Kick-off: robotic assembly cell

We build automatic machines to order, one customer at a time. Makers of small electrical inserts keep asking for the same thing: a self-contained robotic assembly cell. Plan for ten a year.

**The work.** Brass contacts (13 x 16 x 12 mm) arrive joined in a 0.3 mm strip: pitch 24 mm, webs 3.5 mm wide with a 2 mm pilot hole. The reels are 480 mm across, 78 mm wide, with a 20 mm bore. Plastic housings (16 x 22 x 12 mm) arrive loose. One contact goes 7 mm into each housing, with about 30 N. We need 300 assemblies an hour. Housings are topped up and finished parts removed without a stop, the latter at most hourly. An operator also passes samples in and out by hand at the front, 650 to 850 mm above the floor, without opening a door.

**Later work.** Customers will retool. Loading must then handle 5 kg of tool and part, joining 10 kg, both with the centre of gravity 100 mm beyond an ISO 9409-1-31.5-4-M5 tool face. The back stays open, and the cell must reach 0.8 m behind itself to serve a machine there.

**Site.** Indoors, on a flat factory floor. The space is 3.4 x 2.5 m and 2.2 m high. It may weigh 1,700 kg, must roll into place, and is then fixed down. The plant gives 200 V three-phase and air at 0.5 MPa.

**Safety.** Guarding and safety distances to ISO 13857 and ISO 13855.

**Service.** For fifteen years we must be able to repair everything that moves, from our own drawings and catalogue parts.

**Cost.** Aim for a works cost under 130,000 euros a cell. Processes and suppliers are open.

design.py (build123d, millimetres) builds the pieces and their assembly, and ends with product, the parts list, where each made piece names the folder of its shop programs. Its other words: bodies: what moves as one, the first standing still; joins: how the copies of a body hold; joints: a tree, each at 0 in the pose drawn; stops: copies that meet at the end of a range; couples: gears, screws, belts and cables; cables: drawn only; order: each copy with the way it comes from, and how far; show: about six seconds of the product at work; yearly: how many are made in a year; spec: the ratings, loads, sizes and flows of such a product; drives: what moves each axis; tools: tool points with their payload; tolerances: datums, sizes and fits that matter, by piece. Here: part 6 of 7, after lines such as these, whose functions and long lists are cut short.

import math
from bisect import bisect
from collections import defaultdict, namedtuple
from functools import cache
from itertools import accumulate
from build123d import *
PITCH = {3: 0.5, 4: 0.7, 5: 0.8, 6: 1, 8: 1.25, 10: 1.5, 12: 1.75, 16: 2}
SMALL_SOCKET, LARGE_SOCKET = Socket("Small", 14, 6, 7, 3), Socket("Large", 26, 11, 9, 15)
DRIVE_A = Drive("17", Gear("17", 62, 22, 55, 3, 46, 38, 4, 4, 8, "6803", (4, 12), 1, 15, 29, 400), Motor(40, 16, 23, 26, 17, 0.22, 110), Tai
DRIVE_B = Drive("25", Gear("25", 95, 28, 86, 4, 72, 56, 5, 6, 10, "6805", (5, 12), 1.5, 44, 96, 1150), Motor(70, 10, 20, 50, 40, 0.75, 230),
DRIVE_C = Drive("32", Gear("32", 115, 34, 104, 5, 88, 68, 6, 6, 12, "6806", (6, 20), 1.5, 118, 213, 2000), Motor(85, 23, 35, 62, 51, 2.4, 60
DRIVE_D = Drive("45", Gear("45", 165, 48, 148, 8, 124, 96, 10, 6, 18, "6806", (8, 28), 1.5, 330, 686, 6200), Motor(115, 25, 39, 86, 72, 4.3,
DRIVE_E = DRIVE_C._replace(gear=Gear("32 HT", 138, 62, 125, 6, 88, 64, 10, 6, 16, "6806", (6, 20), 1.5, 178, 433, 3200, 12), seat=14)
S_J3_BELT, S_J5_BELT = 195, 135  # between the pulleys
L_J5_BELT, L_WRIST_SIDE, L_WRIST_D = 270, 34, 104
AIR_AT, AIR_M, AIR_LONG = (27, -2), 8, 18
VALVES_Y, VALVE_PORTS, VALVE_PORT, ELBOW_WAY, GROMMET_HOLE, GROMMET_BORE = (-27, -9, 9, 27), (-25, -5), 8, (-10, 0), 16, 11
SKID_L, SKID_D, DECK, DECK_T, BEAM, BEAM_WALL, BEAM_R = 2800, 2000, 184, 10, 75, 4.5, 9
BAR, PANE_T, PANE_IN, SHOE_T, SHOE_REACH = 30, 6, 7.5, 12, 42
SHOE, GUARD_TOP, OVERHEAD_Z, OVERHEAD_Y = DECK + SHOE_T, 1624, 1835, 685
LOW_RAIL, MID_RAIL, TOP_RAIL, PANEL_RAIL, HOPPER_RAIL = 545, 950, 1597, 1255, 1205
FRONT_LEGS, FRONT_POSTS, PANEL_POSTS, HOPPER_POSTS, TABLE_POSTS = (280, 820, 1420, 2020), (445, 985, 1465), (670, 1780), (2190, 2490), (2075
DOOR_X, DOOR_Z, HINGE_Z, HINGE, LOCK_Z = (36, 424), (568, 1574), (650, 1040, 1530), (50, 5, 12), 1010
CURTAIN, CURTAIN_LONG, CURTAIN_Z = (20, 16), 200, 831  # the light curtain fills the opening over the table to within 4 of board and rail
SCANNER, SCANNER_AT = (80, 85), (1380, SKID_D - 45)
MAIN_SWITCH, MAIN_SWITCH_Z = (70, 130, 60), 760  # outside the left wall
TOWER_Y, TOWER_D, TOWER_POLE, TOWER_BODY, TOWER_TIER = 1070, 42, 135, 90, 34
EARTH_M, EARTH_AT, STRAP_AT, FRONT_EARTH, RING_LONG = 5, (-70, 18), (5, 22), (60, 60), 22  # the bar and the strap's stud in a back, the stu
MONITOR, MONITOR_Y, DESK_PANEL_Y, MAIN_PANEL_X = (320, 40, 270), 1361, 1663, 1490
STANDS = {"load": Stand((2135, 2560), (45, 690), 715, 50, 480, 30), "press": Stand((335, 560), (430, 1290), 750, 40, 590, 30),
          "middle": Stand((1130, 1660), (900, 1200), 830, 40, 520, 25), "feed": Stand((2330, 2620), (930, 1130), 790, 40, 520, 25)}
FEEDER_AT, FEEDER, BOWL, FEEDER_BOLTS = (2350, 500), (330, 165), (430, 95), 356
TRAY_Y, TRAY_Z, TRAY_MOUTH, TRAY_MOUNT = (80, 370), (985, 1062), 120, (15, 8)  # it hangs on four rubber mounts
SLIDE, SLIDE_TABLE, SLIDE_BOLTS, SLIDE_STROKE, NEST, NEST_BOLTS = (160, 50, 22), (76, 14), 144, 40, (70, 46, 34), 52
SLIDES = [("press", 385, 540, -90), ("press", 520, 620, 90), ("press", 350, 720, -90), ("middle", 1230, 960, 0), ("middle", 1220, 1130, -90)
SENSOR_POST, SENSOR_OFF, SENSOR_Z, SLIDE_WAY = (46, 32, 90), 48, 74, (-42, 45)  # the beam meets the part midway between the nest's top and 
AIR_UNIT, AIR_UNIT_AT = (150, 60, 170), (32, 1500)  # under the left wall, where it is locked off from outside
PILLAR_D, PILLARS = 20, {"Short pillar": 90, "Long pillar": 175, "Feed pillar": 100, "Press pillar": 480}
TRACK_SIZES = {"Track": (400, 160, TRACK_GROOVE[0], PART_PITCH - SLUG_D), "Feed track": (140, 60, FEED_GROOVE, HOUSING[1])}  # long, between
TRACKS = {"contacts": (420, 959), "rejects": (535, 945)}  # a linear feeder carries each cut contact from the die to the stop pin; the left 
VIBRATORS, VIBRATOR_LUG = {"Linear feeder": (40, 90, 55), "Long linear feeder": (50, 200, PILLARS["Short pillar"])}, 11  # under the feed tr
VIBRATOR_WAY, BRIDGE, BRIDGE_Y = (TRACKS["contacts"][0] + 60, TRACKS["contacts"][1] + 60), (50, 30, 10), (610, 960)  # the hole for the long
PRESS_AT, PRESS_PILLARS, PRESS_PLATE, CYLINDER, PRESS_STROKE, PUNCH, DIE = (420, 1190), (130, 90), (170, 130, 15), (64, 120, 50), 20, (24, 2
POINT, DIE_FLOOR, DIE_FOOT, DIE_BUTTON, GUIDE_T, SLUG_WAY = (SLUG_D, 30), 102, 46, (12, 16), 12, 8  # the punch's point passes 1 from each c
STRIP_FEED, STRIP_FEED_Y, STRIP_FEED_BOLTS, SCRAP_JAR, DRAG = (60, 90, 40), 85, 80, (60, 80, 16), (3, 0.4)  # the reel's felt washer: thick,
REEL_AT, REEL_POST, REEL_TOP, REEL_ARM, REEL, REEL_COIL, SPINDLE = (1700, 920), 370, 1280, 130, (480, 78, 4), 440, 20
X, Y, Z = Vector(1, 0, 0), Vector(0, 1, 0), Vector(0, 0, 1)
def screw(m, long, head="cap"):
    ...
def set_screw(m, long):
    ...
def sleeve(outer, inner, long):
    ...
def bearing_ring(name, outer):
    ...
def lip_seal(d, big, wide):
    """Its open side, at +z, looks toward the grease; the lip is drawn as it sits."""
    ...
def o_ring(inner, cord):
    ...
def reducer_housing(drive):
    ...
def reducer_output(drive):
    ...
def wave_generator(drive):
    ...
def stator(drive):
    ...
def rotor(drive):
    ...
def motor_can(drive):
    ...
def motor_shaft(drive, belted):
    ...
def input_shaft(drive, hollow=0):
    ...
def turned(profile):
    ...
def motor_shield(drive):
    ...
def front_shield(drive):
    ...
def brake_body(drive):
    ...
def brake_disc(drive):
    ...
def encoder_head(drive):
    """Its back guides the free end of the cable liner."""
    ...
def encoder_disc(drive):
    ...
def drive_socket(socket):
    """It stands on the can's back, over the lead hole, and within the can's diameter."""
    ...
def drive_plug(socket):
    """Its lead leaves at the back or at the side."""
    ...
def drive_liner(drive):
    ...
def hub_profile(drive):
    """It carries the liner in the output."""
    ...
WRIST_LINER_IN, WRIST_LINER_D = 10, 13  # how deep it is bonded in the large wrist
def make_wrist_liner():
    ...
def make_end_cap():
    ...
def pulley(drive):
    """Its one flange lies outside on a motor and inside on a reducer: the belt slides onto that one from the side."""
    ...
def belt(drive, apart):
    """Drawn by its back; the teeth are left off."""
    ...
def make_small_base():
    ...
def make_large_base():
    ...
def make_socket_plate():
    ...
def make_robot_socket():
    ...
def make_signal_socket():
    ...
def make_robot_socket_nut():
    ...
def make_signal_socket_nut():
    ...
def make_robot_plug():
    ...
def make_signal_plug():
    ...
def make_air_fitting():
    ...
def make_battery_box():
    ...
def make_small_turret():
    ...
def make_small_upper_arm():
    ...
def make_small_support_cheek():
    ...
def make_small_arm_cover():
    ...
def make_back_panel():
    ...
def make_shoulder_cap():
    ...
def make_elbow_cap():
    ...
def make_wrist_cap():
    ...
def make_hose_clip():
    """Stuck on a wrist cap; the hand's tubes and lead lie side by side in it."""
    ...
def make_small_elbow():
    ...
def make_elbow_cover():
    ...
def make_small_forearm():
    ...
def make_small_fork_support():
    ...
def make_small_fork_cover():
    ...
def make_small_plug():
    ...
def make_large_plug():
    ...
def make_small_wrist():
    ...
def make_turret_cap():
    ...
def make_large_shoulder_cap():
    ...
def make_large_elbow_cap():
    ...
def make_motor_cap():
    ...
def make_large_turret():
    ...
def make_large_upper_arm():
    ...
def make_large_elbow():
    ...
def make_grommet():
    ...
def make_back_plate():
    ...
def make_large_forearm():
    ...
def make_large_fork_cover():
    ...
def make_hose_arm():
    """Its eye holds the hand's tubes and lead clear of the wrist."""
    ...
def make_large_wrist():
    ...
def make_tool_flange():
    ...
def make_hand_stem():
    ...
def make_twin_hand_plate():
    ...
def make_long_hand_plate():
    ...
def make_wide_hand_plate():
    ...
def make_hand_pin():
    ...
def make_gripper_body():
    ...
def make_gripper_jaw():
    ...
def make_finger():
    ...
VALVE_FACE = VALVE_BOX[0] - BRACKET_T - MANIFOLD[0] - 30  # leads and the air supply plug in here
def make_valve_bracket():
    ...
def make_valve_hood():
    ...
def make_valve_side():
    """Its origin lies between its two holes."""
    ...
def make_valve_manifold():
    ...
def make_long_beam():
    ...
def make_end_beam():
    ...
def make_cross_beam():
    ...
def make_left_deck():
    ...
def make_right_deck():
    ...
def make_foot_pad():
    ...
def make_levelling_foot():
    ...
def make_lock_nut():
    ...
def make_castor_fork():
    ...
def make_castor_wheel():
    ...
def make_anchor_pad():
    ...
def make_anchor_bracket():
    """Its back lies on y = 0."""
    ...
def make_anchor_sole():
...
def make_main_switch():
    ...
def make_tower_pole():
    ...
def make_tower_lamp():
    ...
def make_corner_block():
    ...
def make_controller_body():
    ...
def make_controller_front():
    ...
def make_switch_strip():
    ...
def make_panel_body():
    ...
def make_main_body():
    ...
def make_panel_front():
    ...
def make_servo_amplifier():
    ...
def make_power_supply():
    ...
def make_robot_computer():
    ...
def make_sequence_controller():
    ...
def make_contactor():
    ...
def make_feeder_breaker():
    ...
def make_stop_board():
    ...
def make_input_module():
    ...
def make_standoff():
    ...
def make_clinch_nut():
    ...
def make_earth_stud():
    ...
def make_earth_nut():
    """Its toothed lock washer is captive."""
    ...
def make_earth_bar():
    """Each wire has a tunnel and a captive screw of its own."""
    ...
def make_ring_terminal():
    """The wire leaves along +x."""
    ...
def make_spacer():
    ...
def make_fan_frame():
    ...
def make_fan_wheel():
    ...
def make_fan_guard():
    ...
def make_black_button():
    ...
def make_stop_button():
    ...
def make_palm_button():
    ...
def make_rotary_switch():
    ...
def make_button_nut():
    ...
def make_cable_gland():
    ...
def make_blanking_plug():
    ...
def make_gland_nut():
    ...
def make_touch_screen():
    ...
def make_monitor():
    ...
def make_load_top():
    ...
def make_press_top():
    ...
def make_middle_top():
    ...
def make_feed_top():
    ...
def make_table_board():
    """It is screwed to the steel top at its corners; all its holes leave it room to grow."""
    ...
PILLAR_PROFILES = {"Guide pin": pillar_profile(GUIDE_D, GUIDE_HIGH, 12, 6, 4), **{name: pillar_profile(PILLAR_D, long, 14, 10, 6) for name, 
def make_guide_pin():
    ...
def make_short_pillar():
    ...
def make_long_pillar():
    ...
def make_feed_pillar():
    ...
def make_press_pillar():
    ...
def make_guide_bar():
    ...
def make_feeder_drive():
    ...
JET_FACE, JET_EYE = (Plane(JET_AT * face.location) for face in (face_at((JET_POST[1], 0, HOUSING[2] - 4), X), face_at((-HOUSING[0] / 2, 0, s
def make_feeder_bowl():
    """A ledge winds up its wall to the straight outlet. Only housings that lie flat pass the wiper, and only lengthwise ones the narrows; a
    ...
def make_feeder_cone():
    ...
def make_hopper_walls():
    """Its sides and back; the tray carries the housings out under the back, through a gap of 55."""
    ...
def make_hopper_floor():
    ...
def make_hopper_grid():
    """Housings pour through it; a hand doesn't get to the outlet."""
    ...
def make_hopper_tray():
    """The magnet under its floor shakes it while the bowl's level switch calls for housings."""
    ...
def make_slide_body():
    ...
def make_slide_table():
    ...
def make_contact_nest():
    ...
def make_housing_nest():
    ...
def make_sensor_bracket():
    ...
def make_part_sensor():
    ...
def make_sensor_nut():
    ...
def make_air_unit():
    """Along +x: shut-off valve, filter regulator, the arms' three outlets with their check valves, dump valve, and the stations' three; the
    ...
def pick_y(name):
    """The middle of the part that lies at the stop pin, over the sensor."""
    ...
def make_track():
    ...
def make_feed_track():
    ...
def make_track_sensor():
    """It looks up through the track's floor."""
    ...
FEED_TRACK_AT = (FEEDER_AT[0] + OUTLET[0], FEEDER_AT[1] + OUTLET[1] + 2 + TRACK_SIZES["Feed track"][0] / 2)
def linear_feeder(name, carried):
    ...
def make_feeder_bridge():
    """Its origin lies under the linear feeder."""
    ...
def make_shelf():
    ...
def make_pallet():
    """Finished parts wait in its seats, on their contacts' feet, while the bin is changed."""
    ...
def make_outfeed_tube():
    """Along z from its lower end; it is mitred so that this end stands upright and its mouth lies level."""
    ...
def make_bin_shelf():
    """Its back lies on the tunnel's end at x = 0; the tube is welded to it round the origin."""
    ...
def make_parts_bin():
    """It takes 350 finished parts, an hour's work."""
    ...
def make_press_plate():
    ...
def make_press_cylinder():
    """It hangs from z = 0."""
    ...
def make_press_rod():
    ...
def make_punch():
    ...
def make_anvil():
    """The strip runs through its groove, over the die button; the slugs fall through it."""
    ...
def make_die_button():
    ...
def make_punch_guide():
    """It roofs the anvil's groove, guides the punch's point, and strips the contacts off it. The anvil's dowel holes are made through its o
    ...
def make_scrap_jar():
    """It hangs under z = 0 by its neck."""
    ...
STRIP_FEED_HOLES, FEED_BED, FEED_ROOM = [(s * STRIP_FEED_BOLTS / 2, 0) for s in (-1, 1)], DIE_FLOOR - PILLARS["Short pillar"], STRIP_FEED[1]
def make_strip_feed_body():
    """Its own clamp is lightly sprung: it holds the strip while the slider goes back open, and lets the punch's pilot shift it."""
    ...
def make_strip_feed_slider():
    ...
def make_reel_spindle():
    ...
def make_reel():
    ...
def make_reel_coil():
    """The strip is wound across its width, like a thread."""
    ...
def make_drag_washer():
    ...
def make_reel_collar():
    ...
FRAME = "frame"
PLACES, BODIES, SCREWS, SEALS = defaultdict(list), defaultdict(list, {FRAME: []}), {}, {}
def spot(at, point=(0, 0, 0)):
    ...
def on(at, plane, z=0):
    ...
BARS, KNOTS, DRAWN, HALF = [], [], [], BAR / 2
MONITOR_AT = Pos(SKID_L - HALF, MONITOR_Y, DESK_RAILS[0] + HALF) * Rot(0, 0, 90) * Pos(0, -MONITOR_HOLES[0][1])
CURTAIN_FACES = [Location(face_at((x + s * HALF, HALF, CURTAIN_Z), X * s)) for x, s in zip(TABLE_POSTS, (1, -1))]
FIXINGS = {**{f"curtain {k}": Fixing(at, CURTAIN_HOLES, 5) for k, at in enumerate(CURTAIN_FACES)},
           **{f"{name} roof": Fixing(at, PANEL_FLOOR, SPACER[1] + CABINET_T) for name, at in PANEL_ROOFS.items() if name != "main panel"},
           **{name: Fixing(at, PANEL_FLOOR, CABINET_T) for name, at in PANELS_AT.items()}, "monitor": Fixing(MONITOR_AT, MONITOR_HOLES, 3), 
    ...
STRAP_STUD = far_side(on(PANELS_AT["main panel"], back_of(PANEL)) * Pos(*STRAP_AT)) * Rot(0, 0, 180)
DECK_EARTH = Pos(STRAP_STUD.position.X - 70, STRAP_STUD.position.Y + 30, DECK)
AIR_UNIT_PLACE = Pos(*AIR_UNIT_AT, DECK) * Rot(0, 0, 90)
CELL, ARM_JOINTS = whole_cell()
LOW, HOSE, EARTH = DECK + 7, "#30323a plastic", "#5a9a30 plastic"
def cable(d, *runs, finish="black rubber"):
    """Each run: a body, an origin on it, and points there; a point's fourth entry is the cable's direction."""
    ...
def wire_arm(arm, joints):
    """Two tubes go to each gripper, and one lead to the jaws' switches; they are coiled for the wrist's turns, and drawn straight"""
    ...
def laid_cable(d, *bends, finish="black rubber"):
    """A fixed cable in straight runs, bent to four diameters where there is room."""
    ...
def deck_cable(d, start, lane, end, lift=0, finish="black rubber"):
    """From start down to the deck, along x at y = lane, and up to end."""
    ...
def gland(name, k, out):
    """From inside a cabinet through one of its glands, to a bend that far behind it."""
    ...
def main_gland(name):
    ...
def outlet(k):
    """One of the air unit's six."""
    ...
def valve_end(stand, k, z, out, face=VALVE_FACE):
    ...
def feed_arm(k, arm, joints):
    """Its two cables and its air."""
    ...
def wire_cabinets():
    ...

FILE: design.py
def wire_slide(k, stand, x, y, turn):
    """The leads of the sensor and of the slide's two switches, and its two tubes, go down through one hole, to the station's valve terminal."""
    at, (a, b), eye = Pos(x, y, STANDS[stand].top) * Rot(0, 0, turn), SLIDE_WAY, SLIDE_STROKE / 2
    lines = [([(eye, SENSOR_OFF + 32, SENSOR_Z), (eye, SENSOR_OFF + 46, SENSOR_Z), (a + 4, b + 40, SENSOR_Z), (a + 4, b, 30)], valve_end(stand, k % 3, 25, 20), "black rubber"),
             ([(a + 30, SLIDE[1] / 2, 7), (a + 30, b - 4, 12), (a + 3, b - 4, 12)], valve_end(stand, k % 3, 15, 20), "black rubber"),
             *(([(a - 25, SLIDE[1] / 2, 7 + 8 * n), (a - 25, b + 7 * n - 3.5, 16 + 8 * n), (a - 2, b + 7 * n - 3.5, 16 + 8 * n)], valve_end(stand, k % 3, z, 20, VALVE_PORT), HOSE) for n, z in enumerate(VALVE_PORTS))]
    for points, (port, _), finish in lines:
        *above, (u, v, w) = (spot(at, point) for point in points)
        laid_cable(4, *above, (u, v, w), (u, v, port[2]), (u, *port[1:]), port, finish=finish)


MAIN_LEADS = ["supply", "controllers", "feeder", "signals", "desk", "valves", "track feeder", "scanner", "dump valve"]
for k, (arm, joints) in enumerate(ARM_JOINTS.items()):
    wire_arm(arm, joints)
    feed_arm(k, arm, joints)
for k, place in enumerate(SLIDES):
    wire_slide(k, *place)
wire_cabinets()

# Mains and earth
switch_in, switch_out = ([spot(FIXINGS["main switch"].at, (x, -MAIN_SWITCH[1] / 2 - down, 30)) for down in (0, 60)] for x in (24, -24))
laid_cable(12, (-98, switch_in[0][1], 6), (*switch_in[0][:2], 6), *switch_in[::-1])
deck_cable(12, main_gland("supply"), 1060, [*switch_out, (*switch_out[0][:2], 400), (190, switch_out[0][1], 400)], 46)
deck_cable(10, main_gland("controllers"), 800, gland("left", 1, 150), 33)
laid_cable(10, *gland("left", 2, 400), *gland("rear", 1, 400)[::-1])
deck_cable(10, gland("rear", 2, 60), 680, [*gland("right", 1, 72), (1715, 345, DECK + 40)])
deck_cable(8, main_gland("feeder"), 820, [(x, FEEDER_AT[1], 760) for x in (FEEDER_AT[0] - FEEDER[0] / 2, 2080)], 20)
laid_cable(6, (FEEDER_AT[0] + FEEDER[0] / 2, FEEDER_AT[1], 760), *((2620, y, z) for y, z in ((FEEDER_AT[1], 760), (FEED_TRACK_AT[1], 760), (FEED_TRACK_AT[1], 925))), (FEED_TRACK_AT[0] + VIBRATORS["Linear feeder"][0] / 2, FEED_TRACK_AT[1], 925))
deck_cable(7, main_gland("track feeder"), 1325, [(x, VIBRATOR_WAY[1], STANDS["press"].top + 40) for x in (TRACKS["contacts"][0] + VIBRATORS["Long linear feeder"][0] / 2, VIBRATOR_WAY[0])], 11)
laid_cable(6, (FEEDER_AT[0], FEEDER_AT[1] - FEEDER[0] / 2, 760), *((FEEDER_AT[0], y, z) for y, z in ((270, 760), (270, 950), (TRAY_Y[0] + 140, 950))))
laid_cable(4, spot(STRAP_STUD, (RING_LONG, 0, 3)), spot(STRAP_STUD, (RING_LONG + 12, 0, 3)), spot(DECK_EARTH, (RING_LONG + 14, 0, 60)), spot(DECK_EARTH, (RING_LONG + 14, 0, 3)), spot(DECK_EARTH, (RING_LONG, 0, 3)), finish=EARTH)

# Signals and 24 V
deck_cable(8, main_gland("signals"), 780, gland("left", 3, 150), 24)
deck_cable(8, gland("left", 4, 60), 700, gland("rear", 3, 90), 12)
laid_cable(8, *gland("rear", 4, 60), (1700, 333, DECK + 40), (1887, 323, DECK + 70), *gland("right", 3, 50)[::-1])
laid_cable(8, *gland("right", 4, 65), (1955, 338, 420), (1707, 338, 420), (1707, 338, 580), (1707, 200, 700), *gland("right panel", 1, 60)[::-1])
right, left = gland("right panel", 0, 60), gland("left panel", 2, 60)
laid_cable(8, *right, *((end[-1][0], y, MID_RAIL - 8) for end, ys in ((right, (200, BAR + 6)), (left, (BAR + 6, 200))) for y in ys), *left[::-1])
laid_cable(6, *gland("left panel", 0, 60), *((FRONT_POSTS[0], y, LOCK_Z) for y in (200, 0)))
deck_cable(8, main_gland("desk"), 1270, gland("desk panel", 0, 150), 14)
laid_cable(7, *gland("desk panel", 1, 60), (2600, MONITOR_Y, 1300), (MONITOR_AT.position.X - MONITOR[1], MONITOR_Y, 1300))
laid_cable(7, *gland("desk panel", 2, 60), (2600, 1781, 1480), (2760, 1781, 1480), (2760, TOWER_Y, 1480), (2760, TOWER_Y, GUARD_TOP + 16), (SKID_L - HALF - 9, TOWER_Y, GUARD_TOP + 16))
deck_cable(7, main_gland("valves"), 1085, valve_end("middle", 3, 40, 30), 40)
deck_cable(7, valve_end("middle", 2, 40, 40), 1110, valve_end("press", 2, 40, 30), 40)
deck_cable(7, valve_end("middle", 1, 40, 50), 1020, valve_end("feed", 1, 40, 30), 40)
deck_cable(7, main_gland("dump valve"), 1255, [spot(AIR_UNIT_PLACE, point) for point in ((55, 0, AIR_UNIT[2] - 20), (95, 0, AIR_UNIT[2] - 20), (95, -160, AIR_UNIT[2] - 20))], 34)
deck_cable(7, main_gland("scanner"), 1305, [(x, SCANNER_AT[1], DECK + 30) for x in (SCANNER_AT[0] + SCANNER[0] / 2, 1760)])

# The light curtain's lead goes to its receiver, and a link from there to its sender.
near, far = ([tuple(Vector(spot(at, (0, 0, CURTAIN[1] / 2))) + Z * (CURTAIN_LONG / 2 - 12) + Y * out) for out in (CURTAIN[0] / 2, 30)] for at in CURTAIN_FACES)
laid_cable(5, *far, *near[::-1])
laid_cable(7, *near, (1738, *near[-1][1:]), (1738, 200, near[-1][2]), *gland("right panel", 2, 60)[::-1])
# The tracks' sensors, and the two switches on the press's cylinder.
for k, (x, y) in enumerate(TRACKS.values()):
    (port, bend), y = valve_end("press", 3, 15 + 10 * k, 60), y - pick_y("Track")
    laid_cable(4, (x, y, STANDS["press"].top + PILLARS["Short pillar"] - 25), (x, y, 440), (bend[0], y, 440), (*bend[:2], 440), bend, port)
x, y, (port, bend) = FEED_TRACK_AT[0], FEED_TRACK_AT[1] + pick_y("Feed track"), valve_end("feed", 3, 25, 40)
laid_cable(4, (x, y, 930), (x, y, 918), (x + 50, y, 918), (x + 50, y, 400), (bend[0], y, 400), (*bend[:2], 400), bend, port)
(x, y), high, (port, bend) = PRESS_AT, STANDS["press"].top + PILLARS["Press pillar"] - CYLINDER[1] / 2, valve_end("press", 3, 35, 50)
laid_cable(4, (x + CYLINDER[0] / 2, y - 8, high), (610, y - 8, high), (610, y - 8, 392), (bend[0], y - 8, 392), bend, port)
# Air
inlet, bend = (spot(AIR_UNIT_PLACE, (x, 0, AIR_UNIT[2] - 22)) for x in (-55, -100))
laid_cable(10, inlet, bend, (-30, *bend[1:]), (-30, bend[1], 5), (-98, bend[1], 5), finish=HOSE)
for k, (stand, lane) in enumerate((("press", 1245), ("middle", 1090), ("feed", 1040))):
    deck_cable(8, outlet(k), lane, valve_end(stand, 2, -38, 18), 10 * k, HOSE)
for k, z in enumerate(VALVE_PORTS):
    x, y, high, (port, bend) = PRESS_AT[0] + CYLINDER[0] / 2, PRESS_AT[1] + 6 * k, STANDS["press"].top + PILLARS["Press pillar"] - (15, CYLINDER[1] - 15)[k], valve_end("press", 3, z, 40, VALVE_PORT)
    laid_cable(6, (x, y, high), (610, y, high), (610, y, 400 + 8 * k), (bend[0], y, 400 + 8 * k), bend, port, finish=HOSE)
# The strip feed has the middle terminal's fourth valve: two tubes, and the lead of its end switches.
for k, (along, z, face, finish) in enumerate(((-25, VALVE_PORTS[0], VALVE_PORT, HOSE), (25, VALVE_PORTS[1], VALVE_PORT, HOSE), (38, 25, VALVE_FACE, "black rubber"))):
    (x, y, high), (port, bend) = spot(PLACES["Strip feed body"][0], (STRIP_FEED_BOLTS / 2 + 10, along, FEED_BED / 2)), valve_end("middle", 3, z, 70 - 8 * k, face)
    laid_cable(4, (x, y, high), (610 + 8 * k, y, high), (610 + 8 * k, y, port[2]), (bend[0], y, port[2]), bend, port, finish=finish)
# The bowl's jet has the feed terminal's third valve; the lead of its sensor runs beside the tube.
for k, (at, out, z, face, finish) in enumerate(((JET_FACE, AIR_LONG, VALVE_PORTS[1], VALVE_PORT, HOSE), (JET_EYE, 25, 25, VALVE_FACE, "black rubber"))):
    (start, (x, y, high)), (port, bend), side = (spot(on(PLACES["Feeder bowl"][0], at, out + more)) for more in (0, 25)), valve_end("feed", 2, z, 24 - 8 * k, face), 2660 + 8 * k
    laid_cable(6 - 2 * k, start, (x, y, high), (side, y, high), (side, y, 380 + 8 * k), (side, 850, 380 + 8 * k), (bend[0], 850, 380 + 8 * k), (*bend[:2], 380 + 8 * k), bend, port, finish=finish)
# The strip, from under the reel to the die
level = STANDS["press"].top + DIE_FLOOR + 1
cable(2, (FRAME, Pos(PRESS_AT[0], 0, 0), (0, REEL_AT[0] - 117, REEL_AT[1] - 188), (0, 1430, level - 26), (0, 1350, level, -Y), (0, PRESS_AT[1], level, -Y)), finish="brass")


# ---------------------------------------------------------------- the pieces that differ by their sizes only

def make_motor_can_32():
    return motor_can(DRIVE_C)


def make_hollow_shaft_32():
    return motor_shaft(DRIVE_C, False)


def make_front_shield_32():
    return front_shield(DRIVE_C)


def make_cable_liner_32():
    return drive_liner(DRIVE_C)


def make_motor_can_32_ht():
    return motor_can(DRIVE_E)


def make_front_shield_32_ht():
    return front_shield(DRIVE_E)


def make_liner_hub_20():
    return turned(hub_profile(DRIVE_C))


def make_input_shaft_25():
    return input_shaft(DRIVE_B)


def make_hollow_input_shaft_25():
    return input_shaft(DRIVE_B, WRIST_LINER_D + 1)


def make_motor_can_17():
    return motor_can(DRIVE_A)


def make_hollow_shaft_17():
    return motor_shaft(DRIVE_A, False)


def make_front_shield_17():
    return front_shield(DRIVE_A)


def make_cable_liner_17():
    return drive_liner(DRIVE_A)


def make_liner_hub_10():
    return turned(hub_profile(DRIVE_A))


def make_motor_can_25():
    return motor_can(DRIVE_B)


def make_belt_motor_shaft_25():
    return motor_shaft(DRIVE_B, True)


def make_motor_shield_25():
    return motor_shield(DRIVE_B)


def make_input_shaft_17():
    return input_shaft(DRIVE_A)


def make_belt_motor_shaft_17():
    return motor_shaft(DRIVE_A, True)


def make_motor_shield_17():
    return motor_shield(DRIVE_A)


def make_motor_can_45():
    return motor_can(DRIVE_D)


def make_hollow_shaft_45():
    return motor_shaft(DRIVE_D, False)


def make_front_shield_45():
    return front_shield(DRIVE_D)


def make_cable_liner_45():
    return drive_liner(DRIVE_D)


def make_hollow_shaft_25():
    return motor_shaft(DRIVE_B, False)


def make_front_shield_25():
    return front_shield(DRIVE_B)


def make_cable_liner_25():
    return drive_liner(DRIVE_B)


def make_liner_hub_15():
    return turned(hub_profile(DRIVE_B))


def make_load_leg_a():
    return frame_bar("Load leg A")


def make_load_stretcher_a():
    return frame_bar("Load stretcher A")


def make_load_stretcher_b():
    return frame_bar("Load stretcher B")


def make_press_leg_a():
    return frame_bar("Press leg A")


def make_press_stretcher_a():
    return frame_bar("Press stretcher A")


def make_press_stretcher_b():
    return frame_bar("Press stretcher B")


def make_middle_leg_a():
    return frame_bar("Middle leg A")


def make_middle_stretcher_a():
    return frame_bar("Middle stretcher A")


def make_middle_stretcher_b():
    return frame_bar("Middle stretcher B")


def make_feed_leg_a():
    return frame_bar("Feed leg A")


def make_feed_stretcher_a():
    return frame_bar("Feed stretcher A")


def make_feed_stretcher_b():
    return frame_bar("Feed stretcher B")


def make_reel_post_a():
    return frame_bar("Reel post A")


def make_reel_arm_a():
    return frame_bar("Reel arm A")


def make_inner_post_a():
    return frame_bar("Inner post A")


def make_inner_rail_a():
    return frame_bar("Inner rail A")


def make_inner_rail_b():
    return frame_bar("Inner rail B")


def make_inner_top_rail_a():
    return frame_bar("Inner top rail A")


def make_inner_tie_a():
    return frame_bar("Inner tie A")


def make_corner_post_a():
    return frame_bar("Corner post A")


def make_side_rail_a():
    return frame_bar("Side rail A")


def make_side_post_a():
    return frame_bar("Side post A")


def make_side_rail_b():
    return frame_bar("Side rail B")


def make_side_post_b():
    return frame_bar("Side post B")


def make_side_rail_c():
    return frame_bar("Side rail C")


def make_side_rail_d():
    return frame_bar("Side rail D")


def make_corner_post_b():
    return frame_bar("Corner post B")


def make_side_top_rail_a():
    return frame_bar("Side top rail A")


def make_upright_a():
    return frame_bar("Upright A")


def make_low_rail_a():
    return frame_bar("Low rail A")


def make_front_leg_a():
    return frame_bar("Front leg A")


def make_front_post_a():
    return frame_bar("Front post A")


def make_middle_rail_a():
    return frame_bar("Middle rail A")


def make_upper_post_a():
    return frame_bar("Upper post A")


def make_panel_rail_a():
    return frame_bar("Panel rail A")


def make_front_post_b():
    return frame_bar("Front post B")


def make_middle_rail_b():
    return frame_bar("Middle rail B")


def make_middle_rail_c():
    return frame_bar("Middle rail C")


def make_table_post_a():
    return frame_bar("Table post A")


def make_upper_post_b():
    return frame_bar("Upper post B")


def make_hopper_rail_a():
    return frame_bar("Hopper rail A")


def make_low_rail_b():
    return frame_bar("Low rail B")


def make_top_rail_a():
    return frame_bar("Top rail A")


def make_upright_b():
    return frame_bar("Upright B")


def make_alcove_rail_a():
    return frame_bar("Alcove rail A")


def make_alcove_rail_b():
    return frame_bar("Alcove rail B")


def make_alcove_post_a():
    return frame_bar("Alcove post A")


def make_corner_post_c():
    return frame_bar("Corner post C")


def make_side_rail_e():
    return frame_bar("Side rail E")


def make_side_rail_f():
    return frame_bar("Side rail F")


def make_overhead_bar_a():
    return frame_bar("Overhead bar A")


def make_overhead_tie_a():
    return frame_bar("Overhead tie A")


def make_door_stile_a():
    return frame_bar("Door stile A")


def make_door_rail_a():
    return frame_bar("Door rail A")


def make_door_stile_b():
    return frame_bar("Door stile B")


def make_pane_570x392():
    return guard_pane("Pane 570x392")


def make_pane_620x392():
    return guard_pane("Pane 620x392")


def make_pane_392x150():
    return guard_pane("Pane 392x150")


def make_pane_629x570():
    return guard_pane("Pane 629x570")


def make_pane_629x620():
    return guard_pane("Pane 629x620")


def make_pane_629x150():
    return guard_pane("Pane 629x150")


def make_pane_525x390():
    return guard_pane("Pane 525x390")


def make_pane_465x390():
    return guard_pane("Pane 465x390")


def make_pane_595x390():
    return guard_pane("Pane 595x390")


def make_pane_285x240():
    return guard_pane("Pane 285x240")


def make_pane_390x155():
    return guard_pane("Pane 390x155")


def make_pane_632x210():
    return guard_pane("Pane 632x210")


def make_pane_632x465():
    return guard_pane("Pane 632x465")


def make_pane_632x395():
    return guard_pane("Pane 632x395")


def make_pane_632x280():
    return guard_pane("Pane 632x280")


def make_pane_327x300():
    return guard_pane("Pane 327x300")


def make_pane_354x255():
    return guard_pane("Pane 354x255")


def make_pane_285x247():
    return guard_pane("Pane 285x247")


def make_pane_417x285():
    return guard_pane("Pane 417x285")


def make_pane_620x154():
    return guard_pane("Pane 620x154")


def make_pane_352x343():
    return guard_pane("Pane 352x343")


def make_pane_594x343():
    return guard_pane("Pane 594x343")


def copies(piece, name):
    return [place * piece for place in PLACES[name]]


if __name__ == "__main__":
    assembly = Compound(children=[
        *copies(make_long_beam(), "Long beam"),  # Long beam
        *copies(make_end_beam(), "End beam"),  # End beam
        *copies(make_cross_beam(), "Cross beam"),  # Cross beam
        *copies(make_left_deck(), "Left deck"),  # Left deck
        *copies(make_right_deck(), "Right deck"),  # Right deck
        *copies(make_foot_pad(), "Foot pad"),  # Foot pad
        *copies(make_lock_nut(), "Lock nut"),  # Lock nut
        *copies(make_levelling_foot(), "Levelling foot"),  # Levelling foot
        *copies(make_castor_fork(), "Castor fork"),  # Castor fork
        *copies(make_castor_wheel(), "Castor wheel"),  # Castor wheel
        *copies(make_anchor_pad(), "Anchor pad"),  # Anchor pad
        *copies(make_anchor_sole(), "Anchor sole"),  # Anchor sole
        *copies(make_anchor_bracket(), "Anchor bracket"),  # Anchor bracket
        *copies(screw(10, 16), "Screw M10x16"),  # Screw M10x16
        *copies(make_small_sole(), "Small sole"),  # Small sole
        *copies(make_small_column(), "Small column"),  # Small column
        *copies(make_small_pedestal_top(), "Small pedestal top"),  # Small pedestal top
        *copies(make_gusset(), "Gusset"),  # Gusset
        *copies(sleeve(6, 0, 20), "Dowel 6x20"),  # Dowel 6x20
        *copies(screw(10, 30), "Screw M10x30"),  # Screw M10x30
        *copies(make_small_turret(), "Small turret"),  # Small turret
        *copies(make_motor_can_32(), "Motor can 32"),  # Motor can 32
        *copies(stator(DRIVE_C), "Stator 32"),  # Stator 32
        *copies(make_hollow_shaft_32(), "Hollow shaft 32"),  # Hollow shaft 32
        *copies(rotor(DRIVE_C), "Rotor 32"),  # Rotor 32
        *copies(bearing_ring("6805", True), "Outer ring 6805"),  # Outer ring 6805
        *copies(bearing_ring("6805", False), "Inner ring 6805"),  # Inner ring 6805
        *copies(make_front_shield_32(), "Front shield 32"),  # Front shield 32
        *copies(lip_seal(25, 32, 4), "Lip seal 25x32"),  # Lip seal 25x32
        *copies(drive_socket(LARGE_SOCKET), "Large drive socket"),  # Large drive socket
        *copies(brake_body(DRIVE_C), "Brake body 32"),  # Brake body 32
        *copies(brake_disc(DRIVE_C), "Brake disc 32"),  # Brake disc 32
        *copies(encoder_head(DRIVE_C), "Encoder head 32"),  # Encoder head 32
        *copies(encoder_disc(DRIVE_C), "Encoder disc 32"),  # Encoder disc 32
        *copies(screw(4, 30), "Screw M4x30"),  # Screw M4x30
        *copies(drive_plug(LARGE_SOCKET), "Large drive plug"),  # Large drive plug
        *copies(reducer_housing(DRIVE_C), "Reducer housing 32"),  # Reducer housing 32
        *copies(reducer_output(DRIVE_C), "Reducer output 32"),  # Reducer output 32
        *copies(wave_generator(DRIVE_C), "Wave generator 32"),  # Wave generator 32
        *copies(o_ring(93, 1.5), "O-ring 93x1.5"),  # O-ring 93x1.5
        *copies(lip_seal(30, 42, 7), "Lip seal 30x42"),  # Lip seal 30x42
        *copies(make_cable_liner_32(), "Cable liner 32"),  # Cable liner 32
        *copies(make_liner_hub_20(), "Liner hub 20"),  # Liner hub 20
        *copies(screw(5, 40), "Screw M5x40"),  # Screw M5x40
        *copies(make_small_base(), "Small base"),  # Small base
        *copies(screw(6, 25), "Screw M6x25"),  # Screw M6x25
        *copies(make_socket_plate(), "Socket plate"),  # Socket plate
        *copies(make_robot_socket(), "Robot socket"),  # Robot socket
        *copies(make_robot_socket_nut(), "Robot socket nut"),  # Robot socket nut
        *copies(make_signal_socket(), "Signal socket"),  # Signal socket
        *copies(make_signal_socket_nut(), "Signal socket nut"),  # Signal socket nut
        *copies(screw(4, 12), "Screw M4x12"),  # Screw M4x12
        *copies(make_air_fitting(), "Air fitting"),  # Air fitting
        *copies(make_battery_box(), "Battery box"),  # Battery box
        *copies(screw(3, 8), "Screw M3x8"),  # Screw M3x8
        *copies(make_small_upper_arm(), "Small upper arm"),  # Small upper arm
        *copies(screw(6, 20), "Screw M6x20"),  # Screw M6x20
        *copies(make_small_elbow(), "Small elbow"),  # Small elbow
        *copies(make_end_cap(), "End cap"),  # End cap
        *copies(reducer_housing(DRIVE_B), "Reducer housing 25"),  # Reducer housing 25
        *copies(reducer_output(DRIVE_B), "Reducer output 25"),  # Reducer output 25
        *copies(wave_generator(DRIVE_B), "Wave generator 25"),  # Wave generator 25
        *copies(o_ring(77, 1.5), "O-ring 77x1.5"),  # O-ring 77x1.5
        *copies(sleeve(5, 0, 12), "Dowel 5x12"),  # Dowel 5x12
        *copies(make_input_shaft_25(), "Input shaft 25"),  # Input shaft 25
        *copies(bearing_ring("6804", True), "Outer ring 6804"),  # Outer ring 6804
        *copies(bearing_ring("6804", False), "Inner ring 6804"),  # Inner ring 6804
        *copies(make_motor_can_17(), "Motor can 17"),  # Motor can 17
        *copies(stator(DRIVE_A), "Stator 17"),  # Stator 17
        *copies(make_hollow_shaft_17(), "Hollow shaft 17"),  # Hollow shaft 17
        *copies(rotor(DRIVE_A), "Rotor 17"),  # Rotor 17
        *copies(bearing_ring("6802", True), "Outer ring 6802"),  # Outer ring 6802
        *copies(bearing_ring("6802", False), "Inner ring 6802"),  # Inner ring 6802
        *copies(make_front_shield_17(), "Front shield 17"),  # Front shield 17
        *copies(lip_seal(15, 21, 3), "Lip seal 15x21"),  # Lip seal 15x21
        *copies(drive_socket(SMALL_SOCKET), "Small drive socket"),  # Small drive socket
        *copies(brake_body(DRIVE_A), "Brake body 17"),  # Brake body 17
        *copies(brake_disc(DRIVE_A), "Brake disc 17"),  # Brake disc 17
        *copies(encoder_head(DRIVE_A), "Encoder head 17"),  # Encoder head 17
        *copies(encoder_disc(DRIVE_A), "Encoder disc 17"),  # Encoder disc 17
        *copies(screw(3, 25), "Screw M3x25"),  # Screw M3x25
        *copies(drive_plug(SMALL_SOCKET), "Small drive plug"),  # Small drive plug
        *copies(reducer_housing(DRIVE_A), "Reducer housing 17"),  # Reducer housing 17
        *copies(reducer_output(DRIVE_A), "Reducer output 17"),  # Reducer output 17
        *copies(wave_generator(DRIVE_A), "Wave generator 17"),  # Wave generator 17
        *copies(o_ring(49, 1), "O-ring 49x1"),  # O-ring 49x1
        *copies(sleeve(4, 0, 12), "Dowel 4x12"),  # Dowel 4x12
        *copies(lip_seal(17, 26, 5), "Lip seal 17x26"),  # Lip seal 17x26
        *copies(make_cable_liner_17(), "Cable liner 17"),  # Cable liner 17
        *copies(make_liner_hub_10(), "Liner hub 10"),  # Liner hub 10
        *copies(make_grommet(), "Grommet"),  # Grommet
        *copies(make_elbow_cover(), "Elbow cover"),  # Elbow cover
        *copies(screw(5, 12), "Screw M5x12"),  # Screw M5x12
        *copies(make_motor_can_25(), "Motor can 25"),  # Motor can 25
        *copies(stator(DRIVE_B), "Stator 25"),  # Stator 25
        *copies(make_belt_motor_shaft_25(), "Belt motor shaft 25"),  # Belt motor shaft 25
        *copies(rotor(DRIVE_B), "Rotor 25"),  # Rotor 25
        *copies(make_motor_shield_25(), "Motor shield 25"),  # Motor shield 25
        *copies(brake_body(DRIVE_B), "Brake body 25"),  # Brake body 25
        *copies(brake_disc(DRIVE_B), "Brake disc 25"),  # Brake disc 25
        *copies(encoder_head(DRIVE_B), "Encoder head 25"),  # Encoder head 25
        *copies(encoder_disc(DRIVE_B), "Encoder disc 25"),  # Encoder disc 25
        *copies(screw(4, 25), "Screw M4x25"),  # Screw M4x25
        *copies(pulley(DRIVE_B), "Pulley 25"),  # Pulley 25
        *copies(set_screw(3, 5), "Set screw M3x5"),  # Set screw M3x5
        *copies(belt(DRIVE_B, S_J3_BELT), "Belt 510"),  # Belt 510
        *copies(make_small_support_cheek(), "Small support cheek"),  # Small support cheek
        *copies(bearing_ring("6810", True), "Outer ring 6810"),  # Outer ring 6810
        *copies(bearing_ring("6810", False), "Inner ring 6810"),  # Inner ring 6810
        *copies(screw(6, 16), "Screw M6x16"),  # Screw M6x16
        *copies(make_small_arm_cover(), "Small arm cover"),  # Small arm cover
        *copies(make_back_panel(), "Back panel"),  # Back panel
        *copies(make_shoulder_cap(), "Shoulder cap"),  # Shoulder cap
        *copies(make_elbow_cap(), "Elbow cap"),  # Elbow cap
        *copies(make_small_forearm(), "Small forearm"),  # Small forearm
        *copies(screw(4, 16), "Screw M4x16"),  # Screw M4x16
        *copies(make_small_plug(), "Small plug"),  # Small plug
        *copies(make_small_wrist(), "Small wrist"),  # Small wrist
        *copies(bearing_ring("6803", True), "Outer ring 6803"),  # Outer ring 6803
        *copies(bearing_ring("6803", False), "Inner ring 6803"),  # Inner ring 6803
        *copies(make_input_shaft_17(), "Input shaft 17"),  # Input shaft 17
        *copies(screw(3, 20), "Screw M3x20"),  # Screw M3x20
        *copies(make_tool_flange(), "Tool flange"),  # Tool flange
        *copies(screw(4, 10), "Screw M4x10"),  # Screw M4x10
        *copies(make_belt_motor_shaft_17(), "Belt motor shaft 17"),  # Belt motor shaft 17
        *copies(make_motor_shield_17(), "Motor shield 17"),  # Motor shield 17
        *copies(pulley(DRIVE_A), "Pulley 17"),  # Pulley 17
        *copies(belt(DRIVE_A, S_J5_BELT), "Belt 360"),  # Belt 360
        *copies(make_small_fork_support(), "Small fork support"),  # Small fork support
        *copies(make_wrist_cap(), "Wrist cap"),  # Wrist cap
        *copies(make_hose_clip(), "Hose clip"),  # Hose clip
        *copies(make_small_fork_cover(), "Small fork cover"),  # Small fork cover
        *copies(make_valve_bracket(), "Valve bracket"),  # Valve bracket
        *copies(make_valve_manifold(), "Valve manifold"),  # Valve manifold
        *copies(make_valve_side(), "Valve side"),  # Valve side
        *copies(make_valve_hood(), "Valve hood"),  # Valve hood
        *copies(screw(4, 10, "button"), "Button screw M4x10"),  # Button screw M4x10
        *copies(make_hand_stem(), "Hand stem"),  # Hand stem
        *copies(screw(5, 20), "Screw M5x20"),  # Screw M5x20
        *copies(make_twin_hand_plate(), "Twin hand plate"),  # Twin hand plate
        *copies(screw(5, 16), "Screw M5x16"),  # Screw M5x16
        *copies(make_gripper_body(), "Gripper body"),  # Gripper body
        *copies(make_gripper_jaw(), "Gripper jaw"),  # Gripper jaw
        *copies(make_finger(), "Finger"),  # Finger
        *copies(screw(10, 35), "Screw M10x35"),  # Screw M10x35
        *copies(make_long_hand_plate(), "Long hand plate"),  # Long hand plate
        *copies(make_hand_pin(), "Hand pin"),  # Hand pin
        *copies(make_large_sole(), "Large sole"),  # Large sole
        *copies(make_large_column(), "Large column"),  # Large column
        *copies(make_large_pedestal_top(), "Large pedestal top"),  # Large pedestal top
        *copies(make_large_turret(), "Large turret"),  # Large turret
        *copies(make_motor_can_45(), "Motor can 45"),  # Motor can 45
        *copies(stator(DRIVE_D), "Stator 45"),  # Stator 45
        *copies(make_hollow_shaft_45(), "Hollow shaft 45"),  # Hollow shaft 45
        *copies(rotor(DRIVE_D), "Rotor 45"),  # Rotor 45
        *copies(bearing_ring("6005", True), "Outer ring 6005"),  # Outer ring 6005
        *copies(bearing_ring("6005", False), "Inner ring 6005"),  # Inner ring 6005
        *copies(make_front_shield_45(), "Front shield 45"),  # Front shield 45
        *copies(brake_body(DRIVE_D), "Brake body 45"),  # Brake body 45
        *copies(brake_disc(DRIVE_D), "Brake disc 45"),  # Brake disc 45
        *copies(encoder_head(DRIVE_D), "Encoder head 45"),  # Encoder head 45
        *copies(encoder_disc(DRIVE_D), "Encoder disc 45"),  # Encoder disc 45
        *copies(screw(4, 35), "Screw M4x35"),  # Screw M4x35
        *copies(reducer_housing(DRIVE_D), "Reducer housing 45"),  # Reducer housing 45
        *copies(reducer_output(DRIVE_D), "Reducer output 45"),  # Reducer output 45
        *copies(wave_generator(DRIVE_D), "Wave generator 45"),  # Wave generator 45
        *copies(o_ring(127, 1.5), "O-ring 127x1.5"),  # O-ring 127x1.5
        *copies(sleeve(8, 0, 28), "Dowel 8x28"),  # Dowel 8x28
        *copies(make_cable_liner_45(), "Cable liner 45"),  # Cable liner 45
        *copies(screw(8, 60), "Screw M8x60"),  # Screw M8x60
        *copies(make_large_base(), "Large base"),  # Large base
        *copies(make_turret_cap(), "Turret cap"),  # Turret cap
        *copies(make_large_upper_arm(), "Large upper arm"),  # Large upper arm
        *copies(make_large_elbow(), "Large elbow"),  # Large elbow
        *copies(make_motor_can_32_ht(), "Motor can 32 HT"),  # Motor can 32 HT
        *copies(make_front_shield_32_ht(), "Front shield 32 HT"),  # Front shield 32 HT
        *copies(reducer_housing(DRIVE_E), "Reducer housing 32 HT"),  # Reducer housing 32 HT
        *copies(reducer_output(DRIVE_E), "Reducer output 32 HT"),  # Reducer output 32 HT
        *copies(wave_generator(DRIVE_E), "Wave generator 32 HT"),  # Wave generator 32 HT
        *copies(screw(6, 70), "Screw M6x70"),  # Screw M6x70
        *copies(make_hollow_shaft_25(), "Hollow shaft 25"),  # Hollow shaft 25
        *copies(make_front_shield_25(), "Front shield 25"),  # Front shield 25
        *copies(lip_seal(20, 26, 4), "Lip seal 20x26"),  # Lip seal 20x26
        *copies(lip_seal(25, 37, 7), "Lip seal 25x37"),  # Lip seal 25x37
        *copies(make_cable_liner_25(), "Cable liner 25"),  # Cable liner 25
        *copies(make_liner_hub_15(), "Liner hub 15"),  # Liner hub 15
        *copies(make_motor_cap(), "Motor cap"),  # Motor cap
        *copies(make_back_plate(), "Back plate"),  # Back plate
        *copies(make_large_shoulder_cap(), "Large shoulder cap"),  # Large shoulder cap
        *copies(make_large_elbow_cap(), "Large elbow cap"),  # Large elbow cap
        *copies(make_large_forearm(), "Large forearm"),  # Large forearm
        *copies(make_large_plug(), "Large plug"),  # Large plug
        *copies(make_large_wrist(), "Large wrist"),  # Large wrist
        *copies(make_wrist_liner(), "Wrist liner"),  # Wrist liner
        *copies(lip_seal(17, 23, 3), "Lip seal 17x23"),  # Lip seal 17x23
        *copies(make_hollow_input_shaft_25(), "Hollow input shaft 25"),  # Hollow input shaft 25
        *copies(belt(DRIVE_B, L_J5_BELT), "Belt 660"),  # Belt 660
        *copies(make_large_fork_cover(), "Large fork cover"),  # Large fork cover
        *copies(make_hose_arm(), "Hose arm"),  # Hose arm
        *copies(make_wide_hand_plate(), "Wide hand plate"),  # Wide hand plate
        *copies(screw(16, 45), "Screw M16x45"),  # Screw M16x45
        *copies(make_air_unit(), "Air unit"),  # Air unit
        *copies(make_laser_scanner(), "Laser scanner"),  # Laser scanner
        *copies(make_ring_terminal(), "Ring terminal"),  # Ring terminal
        *copies(make_load_leg_a(), "Load leg A"),  # Load leg A
        *copies(make_table_shoe(), "Table shoe"),  # Table shoe
        *copies(screw(10, 35, "countersunk"), "Countersunk screw M10x35"),  # Countersunk screw M10x35
        *copies(make_load_stretcher_a(), "Load stretcher A"),  # Load stretcher A
        *copies(screw(10, 55, "button"), "Button screw M10x55"),  # Button screw M10x55
        *copies(make_load_stretcher_b(), "Load stretcher B"),  # Load stretcher B
        *copies(screw(8, 20), "Screw M8x20"),  # Screw M8x20
        *copies(make_load_top(), "Load top"),  # Load top
        *copies(make_press_leg_a(), "Press leg A"),  # Press leg A
        *copies(make_stand_shoe(), "Stand shoe"),  # Stand shoe
        *copies(screw(8, 30, "countersunk"), "Countersunk screw M8x30"),  # Countersunk screw M8x30
        *copies(make_press_stretcher_a(), "Press stretcher A"),  # Press stretcher A
        *copies(screw(8, 45, "button"), "Button screw M8x45"),  # Button screw M8x45
        *copies(make_press_stretcher_b(), "Press stretcher B"),  # Press stretcher B
        *copies(make_press_top(), "Press top"),  # Press top
        *copies(make_slide_body(), "Slide body"),  # Slide body
        *copies(make_slide_table(), "Slide table"),  # Slide table
        *copies(make_contact_nest(), "Contact nest"),  # Contact nest
        *copies(make_sensor_bracket(), "Sensor bracket"),  # Sensor bracket

        *copies(make_part_sensor(), "Part sensor"),  # Part sensor
        *copies(make_sensor_nut(), "Sensor nut"),  # Sensor nut
        *copies(make_anvil(), "Anvil"),  # Anvil
        *copies(make_die_button(), "Die button"),  # Die button
        *copies(make_punch_guide(), "Punch guide"),  # Punch guide
        *copies(make_scrap_jar(), "Scrap jar"),  # Scrap jar
        *copies(make_short_pillar(), "Short pillar"),  # Short pillar
        *copies(make_strip_feed_body(), "Strip feed body"),  # Strip feed body
        *copies(make_strip_feed_slider(), "Strip feed slider"),  # Strip feed slider
        *copies(make_press_pillar(), "Press pillar"),  # Press pillar
        *copies(make_press_cylinder(), "Press cylinder"),  # Press cylinder
        *copies(make_press_rod(), "Press rod"),  # Press rod
        *copies(make_punch(), "Punch"),  # Punch
        *copies(make_press_plate(), "Press plate"),  # Press plate
        *copies(make_middle_leg_a(), "Middle leg A"),  # Middle leg A
        *copies(make_middle_stretcher_a(), "Middle stretcher A"),  # Middle stretcher A
        *copies(make_middle_stretcher_b(), "Middle stretcher B"),  # Middle stretcher B
        *copies(make_middle_top(), "Middle top"),  # Middle top
        *copies(make_shelf(), "Shelf"),  # Shelf
        *copies(make_pallet(), "Pallet"),  # Pallet
        *copies(make_feed_leg_a(), "Feed leg A"),  # Feed leg A
        *copies(make_feed_stretcher_a(), "Feed stretcher A"),  # Feed stretcher A
        *copies(make_feed_stretcher_b(), "Feed stretcher B"),  # Feed stretcher B
        *copies(make_feed_top(), "Feed top"),  # Feed top
        *copies(make_housing_nest(), "Housing nest"),  # Housing nest
        *copies(linear_feeder("Long linear feeder", "Track"), "Long linear feeder"),  # Long linear feeder
        *copies(make_track(), "Track"),  # Track
        *copies(make_track_sensor(), "Track sensor"),  # Track sensor
        *copies(make_long_pillar(), "Long pillar"),  # Long pillar
        *copies(make_feed_pillar(), "Feed pillar"),  # Feed pillar
        *copies(make_feeder_bridge(), "Feeder bridge"),  # Feeder bridge
        *copies(linear_feeder("Linear feeder", "Feed track"), "Linear feeder"),  # Linear feeder
        *copies(make_feed_track(), "Feed track"),  # Feed track
        *copies(make_table_board(), "Table board"),  # Table board
        *copies(make_guide_pin(), "Guide pin"),  # Guide pin
        *copies(make_guide_bar(), "Guide bar"),  # Guide bar
        *copies(make_feeder_drive(), "Feeder drive"),  # Feeder drive
        *copies(make_feeder_bowl(), "Feeder bowl"),  # Feeder bowl
        *copies(make_feeder_cone(), "Feeder cone"),  # Feeder cone
        *copies(make_reel_post_a(), "Reel post A"),  # Reel post A
        *copies(make_reel_arm_a(), "Reel arm A"),  # Reel arm A
        *copies(make_reel_spindle(), "Reel spindle"),  # Reel spindle
        *copies(make_reel(), "Reel"),  # Reel
        *copies(make_reel_coil(), "Reel coil"),  # Reel coil
        *copies(make_drag_washer(), "Drag washer"),  # Drag washer
        *copies(make_reel_collar(), "Reel collar"),  # Reel collar
        *copies(make_main_body(), "Main body"),  # Main body
        *copies(make_clinch_nut(), "Clinch nut"),  # Clinch nut
        *copies(make_earth_stud(), "Earth stud"),  # Earth stud
        *copies(make_earth_bar(), "Earth bar"),  # Earth bar
        *copies(make_earth_nut(), "Earth nut"),  # Earth nut
        *copies(make_cable_gland(), "Cable gland"),  # Cable gland
        *copies(make_gland_nut(), "Gland nut"),  # Gland nut
        *copies(make_corner_block(), "Corner block"),  # Corner block
        *copies(make_sequence_controller(), "Sequence controller"),  # Sequence controller
        *copies(screw(4, 6, "button"), "Button screw M4x6"),  # Button screw M4x6
        *copies(make_power_supply(), "Power supply"),  # Power supply
        *copies(make_contactor(), "Contactor"),  # Contactor
        *copies(make_feeder_breaker(), "Feeder breaker"),  # Feeder breaker
        *copies(make_spacer(), "Spacer"),  # Spacer
        *copies(make_panel_front(), "Panel front"),  # Panel front
        *copies(make_touch_screen(), "Touch screen"),  # Touch screen
        *copies(make_black_button(), "Black button"),  # Black button
        *copies(make_palm_button(), "Palm button"),  # Palm button
        *copies(make_button_nut(), "Button nut"),  # Button nut
        *copies(make_controller_body(), "Controller body"),  # Controller body
        *copies(make_servo_amplifier(), "Servo amplifier"),  # Servo amplifier
        *copies(make_robot_computer(), "Robot computer"),  # Robot computer
        *copies(make_standoff(), "Standoff"),  # Standoff
        *copies(make_stop_board(), "Stop board"),  # Stop board
        *copies(screw(8, 10), "Screw M8x10"),  # Screw M8x10
        *copies(make_controller_front(), "Controller front"),  # Controller front
        *copies(make_switch_strip(), "Switch strip"),  # Switch strip
        *copies(make_stop_button(), "Stop button"),  # Stop button
        *copies(make_rotary_switch(), "Rotary switch"),  # Rotary switch
        *copies(make_fan_frame(), "Fan frame"),  # Fan frame
        *copies(make_fan_wheel(), "Fan wheel"),  # Fan wheel
        *copies(make_fan_guard(), "Fan guard"),  # Fan guard
        *copies(make_blanking_plug(), "Blanking plug"),  # Blanking plug
        *copies(make_inner_post_a(), "Inner post A"),  # Inner post A
        *copies(make_guard_shoe(), "Guard shoe"),  # Guard shoe
        *copies(screw(6, 25, "countersunk"), "Countersunk screw M6x25"),  # Countersunk screw M6x25
        *copies(make_inner_rail_a(), "Inner rail A"),  # Inner rail A
        *copies(screw(6, 35, "button"), "Button screw M6x35"),  # Button screw M6x35
        *copies(make_joining_stud(), "Joining stud"),  # Joining stud
        *copies(make_inner_rail_b(), "Inner rail B"),  # Inner rail B
        *copies(make_cone_screw(), "Cone screw"),  # Cone screw
        *copies(make_inner_top_rail_a(), "Inner top rail A"),  # Inner top rail A
        *copies(make_inner_tie_a(), "Inner tie A"),  # Inner tie A
        *copies(make_robot_plug(), "Robot plug"),  # Robot plug
        *copies(make_signal_plug(), "Signal plug"),  # Signal plug
        *copies(make_corner_post_a(), "Corner post A"),  # Corner post A
        *copies(make_side_rail_a(), "Side rail A"),  # Side rail A
        *copies(make_pane_570x392(), "Pane 570x392"),  # Pane 570x392
        *copies(make_side_post_a(), "Side post A"),  # Side post A
        *copies(make_side_rail_b(), "Side rail B"),  # Side rail B
        *copies(make_side_rail_c(), "Side rail C"),  # Side rail C
        *copies(make_pane_620x392(), "Pane 620x392"),  # Pane 620x392
        *copies(make_side_rail_d(), "Side rail D"),  # Side rail D
        *copies(make_pane_392x150(), "Pane 392x150"),  # Pane 392x150
        *copies(make_corner_post_b(), "Corner post B"),  # Corner post B
        *copies(make_pane_629x570(), "Pane 629x570"),  # Pane 629x570
        *copies(make_pane_629x620(), "Pane 629x620"),  # Pane 629x620
        *copies(make_pane_629x150(), "Pane 629x150"),  # Pane 629x150
        *copies(make_side_top_rail_a(), "Side top rail A"),  # Side top rail A
        *copies(make_upright_a(), "Upright A"),  # Upright A
        *copies(make_floor_bracket(), "Floor bracket"),  # Floor bracket
        *copies(make_main_switch(), "Main switch"),  # Main switch
        *copies(screw(5, 25), "Screw M5x25"),  # Screw M5x25
        *copies(make_low_rail_a(), "Low rail A"),  # Low rail A
        *copies(make_front_leg_a(), "Front leg A"),  # Front leg A
        *copies(make_front_post_a(), "Front post A"),  # Front post A
        *copies(make_middle_rail_a(), "Middle rail A"),  # Middle rail A
        *copies(make_upper_post_a(), "Upper post A"),  # Upper post A
        *copies(make_panel_rail_a(), "Panel rail A"),  # Panel rail A
        *copies(make_pane_525x390(), "Pane 525x390"),  # Pane 525x390
        *copies(make_front_post_b(), "Front post B"),  # Front post B
        *copies(make_middle_rail_b(), "Middle rail B"),  # Middle rail B
        *copies(make_pane_465x390(), "Pane 465x390"),  # Pane 465x390
        *copies(make_middle_rail_c(), "Middle rail C"),  # Middle rail C
        *copies(make_pane_595x390(), "Pane 595x390"),  # Pane 595x390
        *copies(make_table_post_a(), "Table post A"),  # Table post A
        *copies(make_upper_post_b(), "Upper post B"),  # Upper post B
        *copies(make_hopper_rail_a(), "Hopper rail A"),  # Hopper rail A
        *copies(make_pane_285x240(), "Pane 285x240"),  # Pane 285x240
        *copies(make_low_rail_b(), "Low rail B"),  # Low rail B
        *copies(make_pane_390x155(), "Pane 390x155"),  # Pane 390x155
        *copies(make_pane_632x210(), "Pane 632x210"),  # Pane 632x210
        *copies(make_pane_632x465(), "Pane 632x465"),  # Pane 632x465
        *copies(make_pane_632x395(), "Pane 632x395"),  # Pane 632x395
        *copies(make_pane_632x280(), "Pane 632x280"),  # Pane 632x280
        *copies(make_pane_327x300(), "Pane 327x300"),  # Pane 327x300
        *copies(make_top_rail_a(), "Top rail A"),  # Top rail A
        *copies(make_upright_b(), "Upright B"),  # Upright B
        *copies(make_short_stud(), "Short stud"),  # Short stud
        *copies(make_alcove_rail_a(), "Alcove rail A"),  # Alcove rail A
        *copies(make_alcove_rail_b(), "Alcove rail B"),  # Alcove rail B
        *copies(make_pane_354x255(), "Pane 354x255"),  # Pane 354x255
        *copies(make_pane_285x247(), "Pane 285x247"),  # Pane 285x247
        *copies(make_alcove_post_a(), "Alcove post A"),  # Alcove post A
        *copies(make_pane_417x285(), "Pane 417x285"),  # Pane 417x285
        *copies(make_hopper_walls(), "Hopper walls"),  # Hopper walls
        *copies(make_hopper_floor(), "Hopper floor"),  # Hopper floor
        *copies(make_hopper_grid(), "Hopper grid"),  # Hopper grid
        *copies(make_hopper_tray(), "Hopper tray"),  # Hopper tray
        *copies(make_corner_post_c(), "Corner post C"),  # Corner post C
        *copies(make_side_post_b(), "Side post B"),  # Side post B
        *copies(make_side_rail_e(), "Side rail E"),  # Side rail E
        *copies(make_side_rail_f(), "Side rail F"),  # Side rail F
        *copies(make_pane_620x154(), "Pane 620x154"),  # Pane 620x154
        *copies(make_tunnel_side(), "Tunnel side"),  # Tunnel side
        *copies(make_tunnel_top(), "Tunnel top"),  # Tunnel top
        *copies(make_tunnel_end(), "Tunnel end"),  # Tunnel end
        *copies(make_bin_shelf(), "Bin shelf"),  # Bin shelf
        *copies(make_outfeed_tube(), "Outfeed tube"),  # Outfeed tube
        *copies(make_tower_pole(), "Tower pole"),  # Tower pole
        *copies(make_tower_lamp(), "Red lamp"),  # Red lamp
        *copies(make_tower_lamp(), "Green lamp"),  # Green lamp
        *copies(make_tower_lamp(), "Amber lamp"),  # Amber lamp
        *copies(make_parts_bin(), "Parts bin"),  # Parts bin
        *copies(make_overhead_bar_a(), "Overhead bar A"),  # Overhead bar A
        *copies(make_overhead_tie_a(), "Overhead tie A"),  # Overhead tie A
        *copies(make_door_stile_a(), "Door stile A"),  # Door stile A
        *copies(make_door_rail_a(), "Door rail A"),  # Door rail A
        *copies(make_pane_352x343(), "Pane 352x343"),  # Pane 352x343
        *copies(make_pane_594x343(), "Pane 594x343"),  # Pane 594x343
        *copies(make_door_stile_b(), "Door stile B"),  # Door stile B
        *copies(make_door_handle(), "Door handle"),  # Door handle
        *copies(make_hinge_fixed_leaf(), "Hinge fixed leaf"),  # Hinge fixed leaf
        *copies(make_hinge_moving_leaf(), "Hinge moving leaf"),  # Hinge moving leaf
        *copies(screw(5, 25, "countersunk"), "Countersunk screw M5x25"),  # Countersunk screw M5x25
        *copies(make_cable_bush(), "Cable bush"),  # Cable bush
        *copies(make_door_switch(), "Door switch"),  # Door switch
        *copies(make_light_curtain(), "Light curtain"),  # Light curtain
        *copies(make_monitor(), "Monitor"),  # Monitor
        *copies(make_panel_body(), "Panel body"),  # Panel body
        *copies(make_input_module(), "Input module"),  # Input module
    ])


# ---------------------------------------------------------------- product
PIECES = {}
YELLOW, DARK, GREY, PALE, OLIVE, BLACK = "#d9d021 paint", "#26282b paint", "#6f7085 paint", "#b4b0cc paint", "#4f514b paint", "black paint"
ALUMINIUM, CASTING, STEEL, SHEET = "aluminium 6061-T6", "aluminium A356", "mild steel S235", "steel DC01"


def made(material, finish, *names):
    PIECES.update({name: {"folder": name.lower().replace(" ", "_"), "material": material, "finish": finish} for name in names})


def bought(label, finish, grams, **more):
    """grams: of each piece of the unit."""
    PIECES.update({name: {"bought": label, "finish": finish, "grams": round(g, 1), **more} for name, g in grams.items()})


def male(d, tip, root, pitch=None):
    return [{"male": True, "d": d, "pitch": pitch or PITCH[d], "from": [0, 0, root], "to": [0, 0, tip]}]


def female(d, low, high, pitch=None):
    return [{**male(d, low, high, pitch)[0], "male": False}]


made(CASTING, YELLOW, "Small turret", "Small upper arm", "Small elbow", "Small forearm", "Small wrist", "Large turret", "Large upper arm", "Large elbow", "Large forearm")
made(CASTING, DARK, "Small base", "Large base", "Large wrist")
made(ALUMINIUM, YELLOW, "Small support cheek", "Small fork support", "Hose arm")
made(ALUMINIUM, "aluminium", "Socket plate", "Contact nest", "Housing nest", *TRACK_SIZES, "Shelf", "Pallet", "Guide bar", *(name for name in PLACES if name.startswith(("Motor can", "Motor shield", "Front shield", "Liner hub"))))
made(ALUMINIUM, BLACK, "Twin hand plate", "Hand stem", "Press plate", "Reel collar")
made(ALUMINIUM, GREY, "Back plate", "Long hand plate", "Wide hand plate")
made("PA12", YELLOW, "Small arm cover", "Back panel", "Shoulder cap", "Elbow cap", "Wrist cap", "Elbow cover", "Small fork cover", "Turret cap", "Large shoulder cap", "Large elbow cap", "Motor cap", "Large fork cover")
made("alloy steel 42CrMo4", "steel", *(name for name in PLACES if " shaft " in name))
made("steel C45", "blackened steel", "Tool flange", "Finger", "Hand pin", "Punch", "Anvil", "Punch guide", "Reel spindle", *PILLAR_PROFILES)
made(SHEET, GREY, "Valve hood", "Valve side", "Panel body", "Main body", "Panel front")
made(SHEET, OLIVE, "Controller body", "Controller front")
made(SHEET, BLACK, "Switch strip")
made("stainless steel 304", "stainless steel", "Hopper walls", "Hopper floor", "Hopper grid", "Outfeed tube", "Bin shelf", "Wrist liner", *(name for name in PLACES if name.startswith("Cable liner")))
made(STEEL, GREY, "Feeder bridge", "Long beam", "End beam", "Cross beam", "Foot pad", "Valve bracket", "Sensor bracket", "Anchor pad", "Anchor bracket", "Anchor sole", "Gusset", "Table shoe", *(f"{size} {part}" for size in ("Small", "Large") for part in ("column", "sole", "pedestal top")), *(f"{name.capitalize()} top" for name in STANDS))
made(STEEL, PALE, "Left deck", "Right deck")
made(STEEL, BLACK, "Stand shoe")
made("steel C45", BLACK, "Guard shoe")
made("aluminium 6063-T6", BLACK, *BAR_KINDS)
made("aluminium 6063-T6", GREY, *(name for name in BAR_KINDS if name.startswith("Load")))
made("PC", "smoked clear", "Tunnel side", "Tunnel top", *PANE_KINDS)
made("PC", "clear", "Tunnel end")
made("acetal (POM)", "#d8d0b8 plastic", "Table board")
